**Background**

A builder of material handlers needs an external gear slewing ring bearing to join the upper frame to the undercarriage. It carries weight, side load and tilting moment while a slewing pinion outside it turns the upper frame. We expect to make 300 a year.

We are a bearing and gear works with a forge, heavy machine shop, heat treatment and grinding. Foundries, fabricators, sheet-metal shops, plastics and rubber moulders, platers and parts dealers are within reach.

**Goals**

- Carry 300 kN axial load, 800 kNm tilting moment and 50 kN side load together.
- Take 50 kNm of slewing torque; turn endlessly both ways at up to 6 rpm.
- Axial play when new: at most 0.4 mm. Gear backlash: 0.3 to 0.6 mm.
- Leave an opening of at least 850 mm for hoses.
- Lift flat on three standard eye bolts; tip up with one hook.
- Works cost below €3,000.

**Constraints**

- Undercarriage: flange 70 mm thick, open inside 1,260 mm, with 60 through bolts M20 on a 1,324 mm circle, nuts below.
- Upper frame: flat underside covering the whole bearing, with 60 tapped M20 places, 6 degrees apart, on 1,154 mm. One place may stay empty. Its boom direction is fixed.
- Pinion: DIN 867, module 12, 20 degrees, on an adjustable gearbox seat. The gearbox position follows the gear.
- The fitted gear sits inside a 1,600 mm guard.
- At most 120 mm between the two mounting planes.
- At most 400 kg, with any bolts delivered in it.
- Grease comes from a pump on the upper frame at up to 100 bar, through 6 mm lines in the centre.
- Outdoors, dust and rain, -15 to +60 °C.
- The machine builder stocks M20 class 10.9 bolts and nuts, and adds any that are missing.

## Design

**What the tilting moment does to one ball**

I rate the bearing above the brief: 350 kN axial, 900 kNm tilting, 60 kN radial and 60 kNm slewing torque, at 7 rpm. The moment rules. The two bolt circles leave room for a ball circle about midway between them, at 1,240 mm. With 90 balls touching at 45 degrees, the moment puts 4 × 900 kNm / (1.24 m × 90 × 0.707) = 46 kN on the worst ball, and the axial load adds 5.5 kN. With side load and uneven sharing, I estimate 62 kN and a contact stress of 3,320 MPa, still to be tested. My limit for a hardened track is 3,850 MPa.

**One row of balls, or something bigger**

A second row of 40 mm balls needs about 52 mm more height, which makes 150 mm against the 120 allowed. Two rows of 25 mm balls fit in about 119 mm and carry the load. But the rings weigh about 4 kg per millimetre of height, so 21 mm more takes 350 kg to about 435 kg, over the limit. They also double the raceways to harden and grind, which the cost aim won't bear. Crossed rollers fit too, but only half of them carry in each direction, and they load up at their ends when the frame bends.

So it is one row in four-point contact. Each raceway is two arcs of 21 mm radius round a 20 mm ball radius. Under the boom the balls bear along one diagonal; opposite, they hold the ring down along the other.

The ball size is boxed in. A single row of 137 balls of 25 mm would reach about 3,950 MPa at the ratings. Balls of 50 mm, with the same grease channel, would leave 4.5 mm of steel before the outer bolt holes, less than the hardened depth. At 40 mm, 9.5 mm remains.

**Keeping the bolt heads off the upper frame**

The upper frame sweeps over the outer ring's bolt heads. A washer and head stand 15.5 mm high. Both rings are 82 mm high and offset by 16 mm, 98 mm overall. On a plain face that would leave 0.5 mm, so the heads sit in spot faces 4 mm deep and clear the frame by 4.5 mm. Tolerances, load, frame flex and full wear use up nearly all of this; I estimate 0.6 mm left, to be measured on the loaded machine before release.

At 580 Nm a bolt holds about 170 kN. The moment asks 4 × 900 / (59 × 1.154) = 53 kN of the worst inner bolt, before any prying. Side load and the full tooth force, 86 / cos 20° = 92 kN, push across the joint with at most 60 + 92 = 152 kN; at a friction of 0.1 it holds 59 × 170 × 0.1 = 1,000 kN.

**The smallest gear that clears the bolts**

The torque makes a tooth force of 60 kNm / 0.696 m = 86 kN. The guard would take 130 teeth, but every tooth adds steel. With 116 teeth and a profile shift of +0.5, the root circle is 5 mm outside the spot faces. One tooth fewer moves it in by 6 mm, and the spot faces break into the roots. The tip diameter is 1,425.6 mm. Force over face width and module is 86,200 / (82 × 12) = 88 MPa; with form and notch factors I estimate 300 MPa at the root. The gaps are cut 0.4 mm wide of nominal for backlash.

**Getting the balls in**

A split ring would load easily, but it puts a joint in the track and adds a large ground piece. I use a radial filling hole of 45 mm, shut by a plug. In the outer ring it would come out through the teeth, so it goes in the inner ring. That ring turns with the boom, so the plug can always be kept 90 degrees from the main load.

The plug is held by a 12 × 75 taper pin in the place of one inner bolt, which leaves 59. In the upper frame an empty M20 hole faces the pin's 13.5 mm thick end and would let it out, so an M20 set screw, not in the model yet, comes with the ring. The builder glues it into that hole, just below flush, before the ring goes on. An O-ring keeps the grease in.

Polyamide spacers part the balls. Their web is 2.95 mm in a gap of 3.28 mm, so the whole row has about 29 mm of play. The last ball has to pass two cups, each 9 mm deep, and needs 18 mm.

**Hard tracks with soft gaps**

Both rings are 42CrMo4, from rolled, tempered blanks. At 300 a year a rolled ring saves most of the cutting that a solid disc would need. They are turned and drilled, and the outer ring is hobbed; its outside has no shoulder, so the hob runs out freely. Then the raceways are induction-hardened 5.5 mm deep and the teeth 2.5 mm. Both tracks are ground after that.

A hardening scan can't close on its own start, so each track keeps a soft gap: 20 mm on the outer ring, and 60 mm round the plug. Both are ground back by 0.3 to 0.46 mm. I estimate that the worst ball is squeezed 0.21 mm, so it crosses them unloaded. The plug can therefore stay soft, and is ground in its own ring.

**Grease in, dirt out**

Eight ports in the bore lead between the bolt holes to a channel at the bottom of the track, where no ball touches. They are in the inner ring because the pump turns with it. Each seal is a strip of NBR with its foot in a 4 mm groove; two 5 mm barbs are squeezed 20 percent. The lip is bent back 2 mm against the other ring's face, so it follows tilt and wear, and old grease can lift it.

**Handling**

Each mounting face has three threads for eye bolts: M10 in the outer ring, M12 in the inner. A laser-cut lug on one standing bolt, kept on by a loose nut, takes the hook for tipping. A plain nut could work off and drop the ring, so this one is self-locking, with 5 mm of bolt standing through its nylon collar.

**Bought parts**

Balls, taper pin, O-ring, seal strip, elbows, grooved pins, bolts, washers, nut and set screw are bought in. The spacers are moulded, and the type plate is cut from sheet.

**Order of assembly**

1. Take the plug out of its ground ring, measure the tracks and pick the ball gauge.
2. Nest the rings with their tracks level, and feed balls and spacers in turn through the hole.
3. Fit the plug with its O-ring, and drive the pin.
4. Measure play, torque and run-out.
5. Press in the seals and bond their ends.
6. Fit the type plate and elbows.
7. Grease while turning; add the lug with its bolt, washer and nut, and box the other bolts and washers with the set screw.

**Check against the brief**

- Loads: not met until the fatigue of the inner bolts is worked out, which holds up release. The bearing itself is to be tested; the ratings are 12 to 20 percent above the brief.
- Slewing torque and speed: to be tested; rated 60 kNm and 7 rpm. No stop limits the turning either way.
- Axial play: 0.23 mm nominal, an estimated 0.15 to 0.35 mm as built; to be tested on each bearing.
- Backlash: 0.4 mm nominal; to be tested at the gear's high teeth, where the pinion is set.
- Opening: met, about 1,065 mm inside the elbows against 850 mm.
- Guard: met, 1,425.6 mm inside 1,600 mm with the lug off.
- Pinion: met, the gear is DIN 867, module 12, 20 degrees.
- Height: met, 98 mm of 120 mm.
- Mass: met, about 350 kg of 400 kg, with 46 bolts.
- Mounting circles: met, 60 holes on 1,324 mm and 59 on 1,154 mm, with one inner place empty.
- Flange: met, the outer bolts have 180 - 3 - 78 - 70 = 29 mm left for a washer and nut.
- Flat lift: met; three M10 eyes carry 510 kg at 45 degrees, against about 350 kg.
- Tipping: met by calculation, 306 MPa in the lug as the ring leaves the floor. Its bolt sees about 300 MPa near upright, when up to the whole 3.4 kN pulls sideways 69 mm above the ring. Yield is about 750 MPa in the lug and 940 MPa in the bolt, so both would stand a jerk of twice the load.
- Grease supply: the elbows are rated for 100 bar, and the 6 mm lines fit straight into them; flow to be tested. I fit no soft tube stubs: at about 20 MPa they would burst near 2 × 20 × 1.5 / 4.5 = 13 MPa, or 130 bar, when cool, and lower at 60 °C.
- Climate: to be tested; NBR and polyamide are chosen for -20 to +70 °C.
- Cost: not costed; parts and works hours must be added up against €3,000 before release. The single row, soft plug, strip seals and standard parts serve it.

Weak spots; the brief allows the second, and the others stay open:

- At full load the inner seat's heel may lift about 0.2 mm on the far side. This tires the bolts that hold the upper frame, so their fatigue must be worked out with the seat open; it may take longer bolts, with sleeves under their heads, and the model has neither.
- Only 46 of the 60 outer bolts come with the ring. The builder adds the other 14 and all 59 inner ones, and renews the lug's bolt and nut.
- The bolts only stand in their holes and could fall on someone in a lift, so the 45 without the lug must travel in a box; the model still has them standing. They drop in from above before the upper frame goes on.
- The elbows are open until the grease lines are joined, so dirt and rain can get in. They need caps for transport and storage, which aren't in the model.

design.py (build123d, millimetres) builds the pieces and their assembly, and ends with product, the parts list, where each made piece names the folder of its shop programs. Its other words: bodies: what moves as one, the first standing still; joins: how the copies of a body hold; joints: a tree, each at 0 in the pose drawn; couples: gears, screws, belts and cables; order: each copy with the way it comes from, and how far; show: about six seconds of the product at work; stands: false if it is held, hung or bolted down; mounted: what a wall, door or bench holds; hosted: borne by the machine named in part_of; planet: wheels on a carrier; part_of: the larger machine; in_place: wound, tied or threaded where it sits; carries: the load of its use; yearly: how many are made in a year; spec: the ratings, loads, sizes and flows of such a product; tolerances: datums, sizes and fits that matter, by piece.

FILE: design.py
"""Slewing ring with external gear: one row of balls in four-point contact."""
from math import acos, copysign, cos, degrees, pi, radians, sin, sqrt, tan

from build123d import *


# Rings; each has its origin at the centre of the ball circle
RING_H = 82
OFFSET = 16
BORE_R = 552.5
TRACK_R = 620
RING_GAP = 3
EDGE = 1
HIGH = (RING_H + OFFSET) / 2  # from the balls to a ring's mounting face
LOW = RING_H - HIGH  # and to its free face
INNER_R = TRACK_R - RING_GAP / 2
OUTER_R = TRACK_R + RING_GAP / 2

# Gear, DIN 867 basic rack
MODULE = 12
TEETH = 116
PRESSURE_ANGLE = 20
SHIFT, TIP_CUT = 0.5, 0.1  # in modules
BACKLASH = 0.4
ROOT_FILLET = 3
TOOTH_CHAMFER = 4
TOOTH_CASE = 2.5  # on flanks and roots; the tips keep a tough core
PITCH_R = MODULE * TEETH / 2
TIP_R = PITCH_R + (1 + SHIFT - TIP_CUT) * MODULE
ROOT_R = PITCH_R - (1.25 - SHIFT) * MODULE

# Mounting holes, ISO 273 medium for M20
HOLES = 60
HOLE_STEP = 360 / HOLES
HOLE_D, HOLE_SINK = 22, 24
OUTER_BOLT_R, INNER_BOLT_R = 662, 577
SPOT_D, SPOT_DEPTH = 40, 4  # the outer bolts' heads stay 4.5 clear of the turning frame

# Threads for DIN 580 eye bolts in both mounting faces; an M10 eye, 45 across, turns between standing bolts
LIFT_HOLES, LIFT_START = 3, 111
OUTER_LIFT_TAP = dict(d=10, pitch=1.5, length=20, drilled=26, sink=11)  # depths
INNER_LIFT_TAP = dict(d=12, pitch=1.75, length=24, drilled=30, sink=13)  # on top when the ring is fitted

# Balls and pointed-arch raceways
BALLS = 90
BALL_D = 40  # ISO 3290 G40, all of one gauge, picked to suit the measured raceways
ARC_R = 21
CONTACT_ANGLE = 45
BALL_PLAY = 0.04  # at each contact: 0.23 of axial play, 0.15 to 0.35 as built
ARC_SHIFT = Vector(ARC_R - BALL_D / 2 - BALL_PLAY, 0).rotate(Axis.Z, CONTACT_ANGLE)
CHANNEL_R, CHANNEL_DEPTH = 4, 1.5
TRACK_EDGE = 0.7
CASE_DEPTH = 5.5  # keeps the core under the worst ball below its yield
BALL_STEP = 360 / BALLS

# Each raceway has a soft gap where its hardening ends, ground back so that the balls cross it unloaded
PLUG_ANGLE = 171
OUTER_GAP = dict(angle=0, width=20)
INNER_GAP = dict(angle=PLUG_ANGLE, width=60)
RELIEF_D, RELIEF_L = 41, 80  # a barrel along the track: 0.46 deep at the contacts, where the worst ball is squeezed 0.21
OUTER_CROWN, INNER_CROWN = 1.6, 0.2  # so that it ramps out each way on hard track
INNER_RELIEFS = (-1.4, 1.4)  # degrees from the plug: two that overlap take in the plug and both edges of its hole

# Spacers with ribbed cups and grease pockets
SPACER_D, SPACER_L = 38, 21  # 43 over the corners: it passes the filling hole, but can't turn over in the track
SPACER_WEB = 2.95  # between the cups' bottoms, +-0.1: the row keeps 20 to 38 of play, and filling takes 18
CUP_R = 20.2
CUP_DEPTH = (SPACER_L - SPACER_WEB) / 2
SPACER_WALL, SPACER_HUB = 2.5, 10
RIBS, RIB_T = 8, 2
DRAFT = 1

# Filling plug, pinned in before the raceway is ground; its pin takes the place of one inner bolt
FILL_D = 45
PLUG_D = FILL_D - 0.01  # H7/g7
PLUG_L = 65
PULLER_TAP = dict(d=10, pitch=1.5, length=10, drilled=14)  # depths
PIN_D, PIN_L, PIN_TAPER = 12, 75, 1 / 50  # ISO 2339; a set screw in the upper frame covers its thick end
PIN_SUNK = 3
PIN_GRIP = 0.01  # driven 0.5 past hand-tight
ORING_BORE, ORING_CORD = 40, 2.5
GLAND_D, GLAND_W, GLAND_AT = 41, 3.3, 6  # squeezes the O-ring 20%, short of the pin hole

# Lip seals: one strip for both, cut to length, rolled into its groove and butt-bonded
SEAL_Z = LOW + 5
SEAL_GROOVE_W, SEAL_GROOVE_DEPTH, SEAL_GROOVE_R = 4, 7, 0.5
FOOT_T, BARB_T, NOSE_T = 3, 5, 1.2  # the nose bottoms and the groove squeezes the barbs
BARBS, BARB_LAND = (0.5, 5), 0.6  # one at the groove's mouth and one deep in it, so the foot can't rock
LIP_REACH = 8
LIP_T = 1.5
LIP_PRELOAD = 2  # bent back so far, the lip follows 0.5 of tilt under load and 1 of wear
LIP_BITE = 0.4  # the lip is drawn as it sits, bent, and so far into the face

# Grease ports M10x1, between bolts; the elbows stay open until the machine's 6 mm lines are joined
PORTS = [quarter + a for quarter in range(0, 360, 90) for a in (0, 7 * HOLE_STEP)]
PORT_TAP = dict(d=10, pitch=1, length=10, drilled=14)  # depths
DUCT_D = 5
ELBOW_TURNS = [0, 0, 0, 180, 180, 180, 180, 0]
ELBOW_AF, ELBOW_H, ELBOW_L = 12, 14, 19
ELBOW_THREAD, ELBOW_SOCKET = 7, 10
TUBE_D, TUBE_BORE = 6, 3

# Type plate on two ISO 8746 grooved pins
PLATE_ANGLE = PLUG_ANGLE - HOLE_STEP
PLATE_L, PLATE_H, PLATE_T, PLATE_CORNER = 60, 26, 0.8, 2
PLATE_Z = 6
RIVET_SPAN = 50
RIVET_D, RIVET_HEAD_D, RIVET_HEAD_H = 3, 5.2, 1.8
RIVET_L, RIVET_DRILLED, PLATE_HOLE = 6, 7, 3.4
RIVET_ANGLES = [side * degrees(RIVET_SPAN / 2 / BORE_R) for side in (-1, 1)]

# Mounting bolts ISO 4014 M20x180, counted anticlockwise from the front hole; on the machine every hole has one
EMPTY_HOLES = {0, 1, 2, 6, 11, 13, 22, 23, 25, 28, 47, 55, 58, 59}
BOLT_HOLES = [k for k in range(HOLES) if k not in EMPTY_HOLES]
BOLT_D, BOLT_PITCH, BOLT_L, BOLT_THREAD = 20, 2.5, 180, 52
RUNOUT_D, RUNOUT_L = 18.4, 12.5  # the waist between the shank and the rolled thread
HEX_AF = 30
NUT_H, NUT_COLLAR, BOLT_SHOWS = 20, 5, 5  # DIN 985, self-locking: the bolt must stand through its nylon collar
HEAD_H = 12.5
WASHER_D, WASHER_BORE, WASHER_T = 37, 21, 3  # ISO 7089, 300 HV

# Lifting lug of tempered plate, to tip the ring up; a self-locking nut keeps it on one bolt; both are renewed for mounting
LUG_HOLE, LUG_ANGLE = 31, 80
LUG_T, LUG_L, LUG_W, LUG_R = 10, 96, 74, 22
EYE_D, EYE_AT = 28, 68

# Ratings in N and N mm, with all bolts; the ring lies upside down, so the upper frame's load points up
AXIAL_LOAD, RADIAL_LOAD = 350e3, 60e3
TILTING_MOMENT, SLEWING_TORQUE = 900e6, 60e6

UP = (Align.CENTER, Align.CENTER, Align.MIN)
DOWN = (Align.CENTER, Align.CENTER, Align.MAX)


def in_bore(angle, z=0, radius=BORE_R):
    """A place on the bore: z toward the ring's axis, x anticlockwise along the wall."""
    return Rot(0, 0, angle) * Plane((radius, 0, z), x_dir=(0, 1, 0), z_dir=(-1, 0, 0)).location


def at_hole(k, z):
    return Rot(0, 0, k * HOLE_STEP) * Pos(0, -OUTER_BOLT_R, z)


def on_track(angle):
    return Rot(0, 0, angle) * Pos(TRACK_R, 0)


def relief_r(crown, along):
    return RELIEF_D / 2 - crown * (2 * along / RELIEF_L) ** 2


def pin_seat_r(z):
    return (PIN_D - PIN_GRIP + (LOW - PIN_SUNK - z) * PIN_TAPER) / 2


FAR_END = Pos(0, 0, -RING_H) * Rot(180, 0, 0)
PLUG_PLACE = in_bore(PLUG_ANGLE)
OUTER_RELIEF_PLACE = on_track(OUTER_GAP["angle"])
INNER_RELIEF_PLACES = [on_track(PLUG_ANGLE + a) for a in INNER_RELIEFS]
PLUG_RELIEF_PLACES = [Pos(-BORE_R, 0) * on_track(a) for a in INNER_RELIEFS]
PIN_PLACE = Rot(0, 0, PLUG_ANGLE) * Pos(INNER_BOLT_R, 0, LOW)
INNER_HOLES = [Rot(0, 0, k * HOLE_STEP) * PIN_PLACE for k in range(1, HOLES)]
OUTER_HOLES = [at_hole(k, HIGH) for k in range(HOLES)]
OUTER_LIFTS = [p * Pos(0, 0, HIGH) for p in PolarLocations(OUTER_BOLT_R, LIFT_HOLES, LIFT_START)]
INNER_LIFTS = [p * Pos(0, 0, LOW) * FAR_END for p in PolarLocations(INNER_BOLT_R, LIFT_HOLES, LIFT_START + HOLE_STEP / 2)]
PORT_PLACES = [in_bore(a) for a in PORTS]
RIVET_PLACES = [in_bore(PLATE_ANGLE + a, PLATE_Z) for a in RIVET_ANGLES]


def pointed_arch():
    """Section of the room for the balls: four arcs."""
    with BuildSketch() as section:
        with Locations((TRACK_R, 0)):
            Circle(BALL_D)
            for across, up in ((1, 1), (1, -1), (-1, 1), (-1, -1)):
                with Locations((across * ARC_SHIFT.X, up * ARC_SHIFT.Y)):
                    Circle(ARC_R, mode=Mode.INTERSECT)
    return section.sketch


def raceway():
    """The arch with its edges broken, and a grease channel in each ring."""
    with BuildSketch() as section:
        add(pointed_arch())
        with Locations((TRACK_R, 0)):
            SlotOverall(BALL_D + 2 * CHANNEL_DEPTH, 2 * CHANNEL_R)
            with GridLocations(0, BALL_D, 1, 2):
                RegularPolygon(RING_GAP / 2 + TRACK_EDGE, 4)
    return section.sketch


def relief(crown):
    end = RELIEF_L / 2
    with BuildPart() as barrel:
        with BuildSketch(Plane.ZY):
            with BuildLine():
                side = ThreePointArc(*[(relief_r(crown, y), y) for y in (-end, 0, end)])
                Polyline(side @ 0, (0, -end), (0, end), side @ 1)
            make_face()
        revolve(axis=Axis.Y)
    return barrel.part


def pin_seat():
    """One taper through ring and plug."""
    with BuildPart() as seat:
        with Locations((0, 0, LOW)):
            Cone(pin_seat_r(-HIGH), pin_seat_r(LOW), RING_H, align=DOWN)
    return seat.part


def tooth_gap():
    """One involute tooth gap, about +x."""
    alpha = radians(PRESSURE_ANGLE)
    width = MODULE * (pi / 2 - 2 * SHIFT * tan(alpha)) + BACKLASH
    flank = []
    for r in (ROOT_R, (ROOT_R + PITCH_R) / 2, PITCH_R, (PITCH_R + TIP_R) / 2, TIP_R + EDGE):
        roll = acos(PITCH_R * cos(alpha) / r)
        half = width / 2 / PITCH_R + (tan(roll) - roll) - (tan(alpha) - alpha)
        flank.append((r * cos(half), r * sin(half)))
    with BuildSketch() as gap:
        with BuildLine():
            mirror(Spline(*flank), Plane.XZ)
            for x, y in (flank[0], flank[-1]):
                Line((x, y), (x, -y))
        make_face()
        fillet(gap.vertices().group_by(Axis.X)[0], ROOT_FILLET)
    return gap.sketch


def tapped_hole(d, pitch, length, drilled, sink=0):
    with BuildPart() as hole:
        Cylinder(d / 2, length, align=DOWN)
        Cylinder((d - pitch) / 2, drilled, align=DOWN)
        Cylinder(d / 2, EDGE, align=UP)
        if sink:
            Cone(0, sink / 2, sink / 2, align=DOWN)
    return hole.part


def hexagon(across, height):
    """A hexagon on z = 0 with its corners chamfered."""
    corner = across / sqrt(3)
    with BuildPart() as blank:
        Cylinder(corner + 0.1, height, align=UP)
        chamfer(blank.edges().filter_by(GeomType.CIRCLE), corner - across / 2)
        with BuildSketch():
            RegularPolygon(corner, 6)
        extrude(amount=height, mode=Mode.INTERSECT)
    return blank.part


def make_outer_ring():
    with BuildPart() as ring:
        with BuildSketch(Plane.XZ) as section:
            with Locations((OUTER_R, -LOW)):
                Rectangle(TIP_R - OUTER_R, RING_H, align=Align.MIN)
            chamfer(section.vertices().sort_by_distance((TIP_R, HIGH))[1:], EDGE)
            chamfer(section.vertices().sort_by_distance((TIP_R, HIGH))[0], TOOTH_CHAMFER)
            add(raceway(), mode=Mode.SUBTRACT)
            with Locations((OUTER_R, SEAL_Z)):
                RectangleRounded(2 * SEAL_GROOVE_DEPTH, SEAL_GROOVE_W, SEAL_GROOVE_R, mode=Mode.SUBTRACT)
        revolve(axis=Axis.Z)
        with Locations(OUTER_RELIEF_PLACE):
            add(relief(OUTER_CROWN), mode=Mode.SUBTRACT)
        with BuildSketch():
            with PolarLocations(0, TEETH, 180 / TEETH):
                add(tooth_gap())
        extrude(amount=RING_H, both=True, mode=Mode.SUBTRACT)
        with Locations(*OUTER_HOLES):
            CounterSinkHole(HOLE_D / 2, HOLE_SINK / 2, RING_H, 90)
        with Locations(*[p * FAR_END for p in OUTER_HOLES]):
            Hole(SPOT_D / 2, SPOT_DEPTH)
        with Locations(*OUTER_LIFTS):
            add(tapped_hole(**OUTER_LIFT_TAP), mode=Mode.SUBTRACT)
    return ring.part


def make_inner_ring():
    with BuildPart() as ring:
        with BuildSketch(Plane.XZ) as section:
            with Locations((BORE_R, -HIGH)):
                Rectangle(INNER_R - BORE_R, RING_H, align=Align.MIN)
            chamfer(section.vertices(), EDGE)
            add(raceway(), mode=Mode.SUBTRACT)
            with Locations((INNER_R, -SEAL_Z)):
                RectangleRounded(2 * SEAL_GROOVE_DEPTH, SEAL_GROOVE_W, SEAL_GROOVE_R, mode=Mode.SUBTRACT)
        revolve(axis=Axis.Z)
        for place in INNER_RELIEF_PLACES:
            add(place * relief(INNER_CROWN), mode=Mode.SUBTRACT)
        with Locations(*INNER_HOLES, *[p * FAR_END for p in INNER_HOLES]):
            CounterSinkHole(HOLE_D / 2, HOLE_SINK / 2, RING_H / 2, 90)
        with Locations(*INNER_LIFTS):
            add(tapped_hole(**INNER_LIFT_TAP), mode=Mode.SUBTRACT)
        with Locations(PLUG_PLACE):
            CounterSinkHole(FILL_D / 2, FILL_D / 2 + EDGE, TRACK_R - BORE_R, 90)
        with Locations(PIN_PLACE * Pos(0, 0, -LOW)):
            add(pin_seat(), mode=Mode.SUBTRACT)
        with Locations(*PORT_PLACES):
            add(tapped_hole(**PORT_TAP), mode=Mode.SUBTRACT)
            Hole(DUCT_D / 2, TRACK_R - BORE_R)
        with Locations(*RIVET_PLACES):
            Hole(RIVET_D / 2, RIVET_DRILLED)
    return ring.part


def make_plug():
    """Along +x from the face that shows in the bore."""
    with BuildPart() as plug:
        with BuildSketch(Plane.YZ):
            Circle(PLUG_D / 2)
        extrude(amount=PLUG_L)
        chamfer(plug.edges().filter_by(GeomType.CIRCLE), EDGE)
        with BuildSketch(Plane.YZ.offset(GLAND_AT)):
            Circle(FILL_D / 2)
            Circle(GLAND_D / 2, mode=Mode.SUBTRACT)
        extrude(amount=GLAND_W, mode=Mode.SUBTRACT)
        with BuildSketch(Plane.XZ.shift_origin((-BORE_R, 0, 0))):
            add(pointed_arch())
        revolve(axis=Axis((-BORE_R, 0, 0), (0, 0, 1)), mode=Mode.SUBTRACT)
        for place in PLUG_RELIEF_PLACES:
            add(place * relief(INNER_CROWN), mode=Mode.SUBTRACT)
        with Locations((INNER_BOLT_R - BORE_R, 0)):
            add(pin_seat(), mode=Mode.SUBTRACT)
        with Locations(Rot(0, -90, 0)):
            add(tapped_hole(**PULLER_TAP), mode=Mode.SUBTRACT)
    return plug.part


def make_spacer():
    rim, hub, floor, end = SPACER_D / 2, SPACER_HUB / 2, SPACER_WALL / 2, SPACER_L / 2
    taper = end * tan(radians(DRAFT))
    with BuildPart() as spacer:
        with BuildSketch(Plane.XZ):
            Polygon((0, 0), (rim, 0), (rim - taper, end), (rim - SPACER_WALL + taper, end), (rim - SPACER_WALL, floor),
                    (hub, floor), (hub - taper, end), (0, end), align=None)
            fillet(vertices().group_by(Axis.Y)[1].sort_by(Axis.X)[-1], EDGE)
        revolve(axis=Axis.Z)
        with BuildSketch():
            with PolarLocations((hub + rim) / 2 - EDGE, RIBS):
                Rectangle(rim - hub, RIB_T)
        extrude(amount=end, taper=DRAFT)
        with Locations((0, 0, SPACER_WEB / 2 + CUP_R)):
            Sphere(CUP_R, mode=Mode.SUBTRACT)
        mirror(about=Plane.XY)
    return spacer.part


def seal(side):
    """The strip in its groove: side 1 in the outer ring's bore, -1 round the inner ring."""
    tip = LOW - SEAL_Z - LIP_BITE
    first, second = [[(x, FOOT_T / 2), (x, BARB_T / 2), (x + BARB_LAND, BARB_T / 2)] for x in BARBS]
    foot = [(-RING_GAP, FOOT_T / 2), *first, (BARBS[0] + 2 * BARB_LAND, FOOT_T / 2), *second, (SEAL_GROOVE_DEPTH, NOSE_T / 2)]
    lip = [(LIP_T - LIP_REACH, tip), (-LIP_REACH, tip), (-LIP_REACH, tip + EDGE)]
    with BuildPart() as strip:
        with BuildSketch(Plane.XZ):
            with Locations(Pos(TRACK_R + side * RING_GAP / 2, side * SEAL_Z) * Rot(0, 0, 90 - 90 * side)):
                Polygon(*foot, *[(x, -y) for x, y in reversed(foot)], *lip, align=None)
        revolve(axis=Axis.Z)
    return strip.part


def make_upper_seal():
    return seal(1)


def make_lower_seal():
    return seal(-1)


def plate_outline():
    with BuildSketch() as outline:
        RectangleRounded(PLATE_L, PLATE_H, PLATE_CORNER)
        with GridLocations(RIVET_SPAN, 0, 2, 1):
            Circle(PLATE_HOLE / 2, mode=Mode.SUBTRACT)
    return outline.sketch


def make_type_plate():
    """Curved to the bore; the origin is the middle of its back, z faces the ring's axis."""
    with BuildPart() as plate:
        with BuildSketch(Plane.XZ):
            with Locations((0, BORE_R)):
                Circle(BORE_R)
                Circle(BORE_R - PLATE_T, mode=Mode.SUBTRACT)
        extrude(amount=PLATE_H, both=True)
        with BuildSketch():
            add(plate_outline())
        extrude(amount=PLATE_H, both=True, mode=Mode.INTERSECT)
    return plate.part


def make_lifting_lug():
    with BuildPart() as lug:
        with BuildSketch():
            Polygon((0, 0), (LUG_L - LUG_R, LUG_R - LUG_W / 2), (LUG_L - LUG_R, LUG_W / 2 - LUG_R), align=None)
            offset(amount=LUG_R)
            Circle(HOLE_D / 2, mode=Mode.SUBTRACT)
            with Locations((EYE_AT, 0)):
                Circle(EYE_D / 2, mode=Mode.SUBTRACT)
        extrude(amount=LUG_T)
    return lug.part


def make_ball():
    with BuildPart() as ball:
        Sphere(BALL_D / 2)
    return ball.part


def make_plug_pin():
    with BuildPart() as pin:
        Cone((PIN_D + PIN_L * PIN_TAPER) / 2, PIN_D / 2, PIN_L, align=UP)
        chamfer(pin.edges().filter_by(GeomType.CIRCLE), EDGE)
    return pin.part


def make_o_ring():
    with BuildPart() as o_ring:
        Torus((ORING_BORE + ORING_CORD) / 2, ORING_CORD / 2)
    return o_ring.part


def make_grease_elbow():
    outlet = Plane.YZ.shift_origin((0, 0, ELBOW_H))
    with BuildPart() as elbow:
        with Locations((0, 0, EDGE)):
            Box(ELBOW_AF, ELBOW_AF, ELBOW_H + ELBOW_AF / 2 - EDGE, align=UP)
            chamfer(elbow.edges(), EDGE / 2)
            Cylinder(PORT_TAP["d"] / 2, ELBOW_THREAD + EDGE, align=DOWN)
        with Locations(outlet):
            Cylinder(PORT_TAP["d"] / 2, ELBOW_L, align=UP)
        with Locations(outlet.offset(ELBOW_L - ELBOW_SOCKET)):
            add(hexagon(ELBOW_AF, ELBOW_SOCKET))
            Cylinder(TUBE_D / 2, ELBOW_SOCKET, align=UP, mode=Mode.SUBTRACT)
        with Locations(outlet):
            Cylinder(TUBE_BORE / 2, ELBOW_L, align=UP, mode=Mode.SUBTRACT)
        Hole(DUCT_D / 2, ELBOW_H + DUCT_D / 2)
    return elbow.part


def make_drive_rivet():
    with BuildPart() as rivet:
        Cylinder(RIVET_HEAD_D / 2, RIVET_HEAD_H, align=UP)
        fillet(rivet.edges().sort_by(Axis.Z)[-1], RIVET_D / 2)
        Cylinder(RIVET_D / 2, RIVET_L, align=DOWN)
    return rivet.part


def make_mounting_bolt():
    with BuildPart() as bolt:
        Cylinder(BOLT_D / 2, BOLT_L, align=DOWN)
        chamfer(bolt.edges().sort_by(Axis.Z)[0], BOLT_D / 10)
        with BuildSketch(Plane.XZ):
            with Locations((BOLT_D / 2, BOLT_THREAD + RUNOUT_L / 2 - BOLT_L)):
                Trapezoid(RUNOUT_L, (BOLT_D - RUNOUT_D) / 2, 45, rotation=90, align=UP[1:])
        revolve(axis=Axis.Z, mode=Mode.SUBTRACT)
        add(hexagon(HEX_AF, HEAD_H))
    return bolt.part


def make_washer():
    with BuildPart() as washer:
        Cylinder(WASHER_D / 2, WASHER_T, align=UP)
        Hole(WASHER_BORE / 2)
    return washer.part


def make_nut():
    with BuildPart() as nut:
        add(hexagon(HEX_AF, NUT_H - NUT_COLLAR))
        Cylinder(HEX_AF * 0.45, NUT_H, align=UP)
        Hole(BOLT_D / 2)
    return nut.part


CENTRE = Pos(0, 0, HIGH)
HEAD_Z = OFFSET + SPOT_DEPTH - WASHER_T
BALL_ANGLES = [k * BALL_STEP - 180 for k in range(BALLS)]  # from the filling hole
SPACER_ANGLES = [a + BALL_STEP / 2 for a in BALL_ANGLES]
SPACER_R = TRACK_R * cos(radians(BALL_STEP / 2))
ELBOWS = [CENTRE * p * Rot(0, 0, turn) for p, turn in zip(PORT_PLACES, ELBOW_TURNS)]

if __name__ == "__main__":
    ball, spacer, elbow = make_ball(), make_spacer(), make_grease_elbow()
    rivet, bolt, washer = make_drive_rivet(), make_mounting_bolt(), make_washer()
    filling = CENTRE * Rot(0, 0, PLUG_ANGLE)
    assembly = Compound(children=[
        CENTRE * make_outer_ring(),  # Outer ring-1
        CENTRE * make_inner_ring(),  # Inner ring-1
        *[filling * on_track(a) * ball for a in BALL_ANGLES],  # Ball
        *[filling * Rot(0, 0, a) * Pos(SPACER_R, 0) * Rot(90, 0, 0) * spacer for a in SPACER_ANGLES],  # Spacer
        filling * Pos(BORE_R, 0) * make_plug(),  # Plug-1
        CENTRE * PLUG_PLACE * Pos(0, 0, -GLAND_AT - ORING_CORD / 2) * make_o_ring(),  # O-ring-1
        CENTRE * PIN_PLACE * Pos(0, 0, -PIN_SUNK - PIN_L) * make_plug_pin(),  # Plug pin-1
        CENTRE * make_upper_seal(),  # Upper seal-1
        CENTRE * make_lower_seal(),  # Lower seal-1
        *[place * elbow for place in ELBOWS],  # Grease elbow
        CENTRE * in_bore(PLATE_ANGLE, PLATE_Z) * make_type_plate(),  # Type plate-1
        *[CENTRE * place * Pos(0, 0, PLATE_T) * rivet for place in RIVET_PLACES],  # Drive rivet
        *[at_hole(k, HEAD_Z) * washer for k in BOLT_HOLES],  # Washer
        *[at_hole(k, HEAD_Z) * Rot(180, 0, 0) * bolt for k in BOLT_HOLES],  # Mounting bolt
        Pos(at_hole(LUG_HOLE, 2 * HIGH).position) * Rot(0, 0, LUG_ANGLE) * make_lifting_lug(),  # Lifting lug-1
        at_hole(LUG_HOLE, HEAD_Z + BOLT_L - BOLT_SHOWS - NUT_H) * make_nut(),  # Nut-1
    ])


def copies(name, count):
    return [f"{name}-{k + 1}" for k in range(count)]


def inward(place):
    return list(place.z_axis.direction)


def filling_steps():
    """Each ball and spacer goes in at the filling hole and is pushed round, the farthest first."""
    row = zip(copies("Ball", BALLS) + copies("Spacer", BALLS), BALL_ANGLES + SPACER_ANGLES)
    *fed, (last, _) = sorted(row, key=lambda item: -abs(item[1]))
    way = {"from": inward(PLUG_PLACE), "travel": 120}
    # The whole row closes up behind the two spacers that are pushed aside
    closed_up = {copy: list(Vector(0, copysign(CUP_DEPTH + EDGE / 2, a)).rotate(Axis.Z, PLUG_ANGLE + a)) for copy, a in fed[-2:]}
    return [*[{"put": [copy], "turn": {**AXIS, "angle": -a}, **way} for copy, a in fed],
            {"put": [last], "aside": closed_up, **way}]


def ring_tolerances(side, *features):
    """From the mounting face: the raceway at its two contacts, the free face and the seal groove."""
    contact = Vector(BALL_D / 2 + BALL_PLAY, 0).rotate(Axis.Z, CONTACT_ANGLE)
    r = TRACK_R + side * contact.X
    track = [{"at": [r, 0, z], "size": sorted([-side * 0.03, side * 0.06]), "position": 0.1, "ra": 0.8}
             for z in (contact.Y, -contact.Y)]
    return {"general": "ISO 2768-mK", "datums": [[r, 0, side * HIGH]],
            "features": [*track, *[{"at": [r, 0, side * z], "place": 0.05} for z in (HIGH, -LOW)],
                         {"at": [TRACK_R + side * (RING_GAP / 2 + SEAL_GROOVE_DEPTH), 0, side * SEAL_Z],
                          "size": "H10" if side > 0 else "h10"}, *features]}


ROLL_R = BALL_D / 2 * cos(radians(CONTACT_ANGLE))
ORBIT = (1 - ROLL_R / TRACK_R) / 2
SPIN = -ORBIT * (TRACK_R + ROLL_R) / ROLL_R
AXIS = {"at": [0, 0, HIGH], "axis": [0, 0, 1]}
BOLTS, WASHERS = copies("Mounting bolt", len(BOLT_HOLES)), copies("Washer", len(BOLT_HOLES))
RING_STEEL = "alloy steel 42CrMo4"
SEAL_STRIP = {"bought": f"slewing ring lip seal strip, extruded NBR 70, for a {SEAL_GROOVE_W} mm groove, "
                        f"free lip {SEAL_Z - LOW + LIP_PRELOAD} mm from the groove's middle",
              "material": "rubber NBR", "finish": "black rubber"}

product = {
    "name": "External gear slewing ring bearing",
    "yearly": 300,
    "part_of": "material handler",
    "stands": False,
    "mounted": ["Outer ring-1", *BOLTS],  # the undercarriage holds the bolts; until then they only stand in their holes
    "pieces": {
        "Outer ring": {"folder": "outer_ring", "material": RING_STEEL, "finish": "steel"},
        "Inner ring": {"folder": "inner_ring", "material": RING_STEEL, "finish": "steel"},
        "Plug": {"folder": "plug", "material": RING_STEEL, "finish": "steel"},
        "Spacer": {"folder": "spacer", "material": "PA6", "finish": "#ece6c4 plastic"},
        "Type plate": {"folder": "type_plate", "material": "aluminium 5052-H32", "finish": "#23365e paint"},
        "Lifting lug": {"folder": "lifting_lug", "material": RING_STEEL,
                        "finish": "blackened steel"},  # black phosphate
        "Upper seal": SEAL_STRIP,
        "Lower seal": SEAL_STRIP,
        "Ball": {"bought": f"BALL {BALL_D}"},
        "Plug pin": {"bought": f"taper pin ISO 2339 A {PIN_D} x {PIN_L}", "material": "steel", "finish": "steel"},
        "O-ring": {"bought": f"ORING {ORING_BORE}x{ORING_CORD}", "material": "rubber NBR"},
        "Grease elbow": {"bought": "elbow compression fitting, M10x1 taper to 6 mm tube, 100 bar", "material": "steel",
                         "finish": "zinc steel",
                         "threads": [{"male": True, "d": PORT_TAP["d"], "pitch": PORT_TAP["pitch"],
                                      "from": [0, 0, EDGE], "to": [0, 0, -ELBOW_THREAD]}]},
        "Drive rivet": {"bought": f"round head grooved pin ISO 8746 {RIVET_D} x {RIVET_L}", "material": "steel",
                        "finish": "zinc steel"},
        "Mounting bolt": {"bought": f"hexagon bolt ISO 4014 M{BOLT_D}x{BOLT_L} class 10.9", "material": "steel",
                          "finish": "steel", "hosted": True,
                          "threads": [{"male": True, "d": BOLT_D, "pitch": BOLT_PITCH,
                                       "from": [0, 0, BOLT_THREAD - BOLT_L], "to": [0, 0, -BOLT_L]}]},
        "Washer": {"bought": f"hardened washer ISO 7089 M{BOLT_D} 300 HV", "material": "steel", "finish": "steel"},
        "Nut": {"bought": f"self-locking nut DIN 985 M{BOLT_D}, nylon insert", "material": "steel",
                "finish": "dark grey zinc flake",
                "threads": [{"male": False, "d": BOLT_D, "pitch": BOLT_PITCH, "from": [0, 0, 0], "to": [0, 0, NUT_H]}]},
    },
    "bodies": {
        "outer ring": ["Outer ring-1"],
        "inner ring": ["Inner ring-1", "Plug-1", "O-ring-1", "Plug pin-1", "Lower seal-1", "Type plate-1",
                       *copies("Drive rivet", 2), *copies("Grease elbow", len(PORTS))],
        "ball row": copies("Ball", BALLS)[1:] + copies("Spacer", BALLS),
        "rolling ball": ["Ball-1"],  # all the balls spin as this one does
    },
    "joins": [
        ["Plug pin-1", "Inner ring-1", "press"],
        ["Plug pin-1", "Plug-1", "press"],
        *[[rivet, "Inner ring-1", "press"] for rivet in copies("Drive rivet", 2)],
        ["Lifting lug-1", "Outer ring-1", "rests"],  # it can swing round its bolt and slide up to the nut
    ],
    "joints": [
        {"name": "slew", "type": "hinge", "on": "outer ring", "moves": "inner ring", **AXIS},
        {"name": "orbit", "type": "hinge", "on": "outer ring", "moves": "ball row", **AXIS},
        {"name": "ball spin", "type": "hinge", "on": "ball row", "moves": "rolling ball", "axis": [0, 0, 1],
         "at": list(Vector(-TRACK_R, 0, HIGH).rotate(Axis.Z, PLUG_ANGLE))},
    ],
    "couples": [
        {"follows": "orbit", "drive": "slew", "ratio": ORBIT, "between": ["Ball-1", "Inner ring-1"],
         "friction": True, "planet": True},
        {"follows": "ball spin", "drive": "slew", "ratio": SPIN, "between": ["Ball-1", "Outer ring-1"],
         "friction": True, "planet": True},
    ],
    "order": [
        {"put": ["Inner ring-1"]},
        {"put": ["Outer ring-1"], "from": [0, 0, 1], "travel": 100},
        *filling_steps(),
        {"group": "plug", "steps": [{"put": ["Plug-1"]}, {"put": ["O-ring-1"], "from": inward(PLUG_PLACE), "travel": 15}]},
        {"put": ["@plug"], "from": inward(PLUG_PLACE), "travel": 80},
        {"put": ["Plug pin-1"], "from": [0, 0, -1], "travel": 100},
        # Each strip is pressed into its groove bit by bit, and its ends are bonded
        {"put": ["Upper seal-1"], "in_place": "wound"},
        {"put": ["Lower seal-1"], "in_place": "wound"},
        {"put": ["Type plate-1"], "from": inward(in_bore(PLATE_ANGLE)), "travel": 20},
        *[{"put": [f"Drive rivet-{k + 1}"], "from": inward(p), "travel": 20} for k, p in enumerate(RIVET_PLACES)],
        *[{"put": [f"Grease elbow-{k + 1}"], "from": inward(p), "travel": 20} for k, p in enumerate(PORT_PLACES)],
        {"put": WASHERS, "from": [0, 0, -1], "travel": 30},
        {"put": BOLTS, "from": [0, 0, -1], "travel": 200},
        {"put": ["Lifting lug-1"], "from": [0, 0, 1], "travel": 110},
        {"put": ["Nut-1"], "from": [0, 0, 1], "travel": 30},
    ],
    # The machine's pinion drives the slew and its brake holds it; the bearing has neither
    "show": [{"move": {"slew": 252}, "seconds": 6, "steady": True}],
    "carries": [{"on": ["Inner ring-1"], "newtons": AXIAL_LOAD, "way": [0, 0, 1]}],
    "tolerances": {
        "Outer ring": ring_tolerances(1),
        "Inner ring": ring_tolerances(-1, {"at": list((PLUG_PLACE * Pos(0, 0, -10)).position), "d": FILL_D, "size": "H7",
                                           "position": 0.1}),
        "Plug": {"general": "ISO 2768-mK", "features": [{"at": [PLUG_L / 2, 0, 0], "d": PLUG_D, "size": "h7"}]},
        "together": [["Inner ring", "Plug"]],
    },
    "spec": {
        "size": [2 * TIP_R, None, HEAD_Z + BOLT_L],
        "grams": 350000,
        "rpm": 7,
        "use": "construction machine, outdoor",
        "celsius": [-20, 70],
        "mates": [["Outer ring-1", f"PCD {2 * OUTER_BOLT_R}"], ["Inner ring-1", f"PCD {2 * INNER_BOLT_R}"],
                  ["Outer ring-1", "M10"], ["Inner ring-1", "M12"], ["Inner ring-1", "M10x1"]],
        "loads": [{"on": "Inner ring-1", "newtons": AXIAL_LOAD, "way": [0, 0, 1],
                   "at": list(Vector(0, TILTING_MOMENT / AXIAL_LOAD).rotate(Axis.Z, PLUG_ANGLE))},
                  {"on": "Inner ring-1", "newtons": RADIAL_LOAD, "way": [0, 1, 0]},
                  {"on": "Outer ring-1", "newtons": SLEWING_TORQUE / PITCH_R, "way": [0, 1, 0], "at": [PITCH_R, 0, HIGH]}],
        # The lips lift below 1 bar; only the elbows and lines see the pump's pressure
        "flows": [{"of": "grease", "bar": 1, "bore": TUBE_BORE, "in": list((place * Pos(ELBOW_L - 1, 0, ELBOW_H)).position),
                   "out": list((place * Pos(0, 0, BORE_R - TRACK_R + BALL_D / 2 + CHANNEL_DEPTH)).position)}
                  for place in ELBOWS],
    },
}
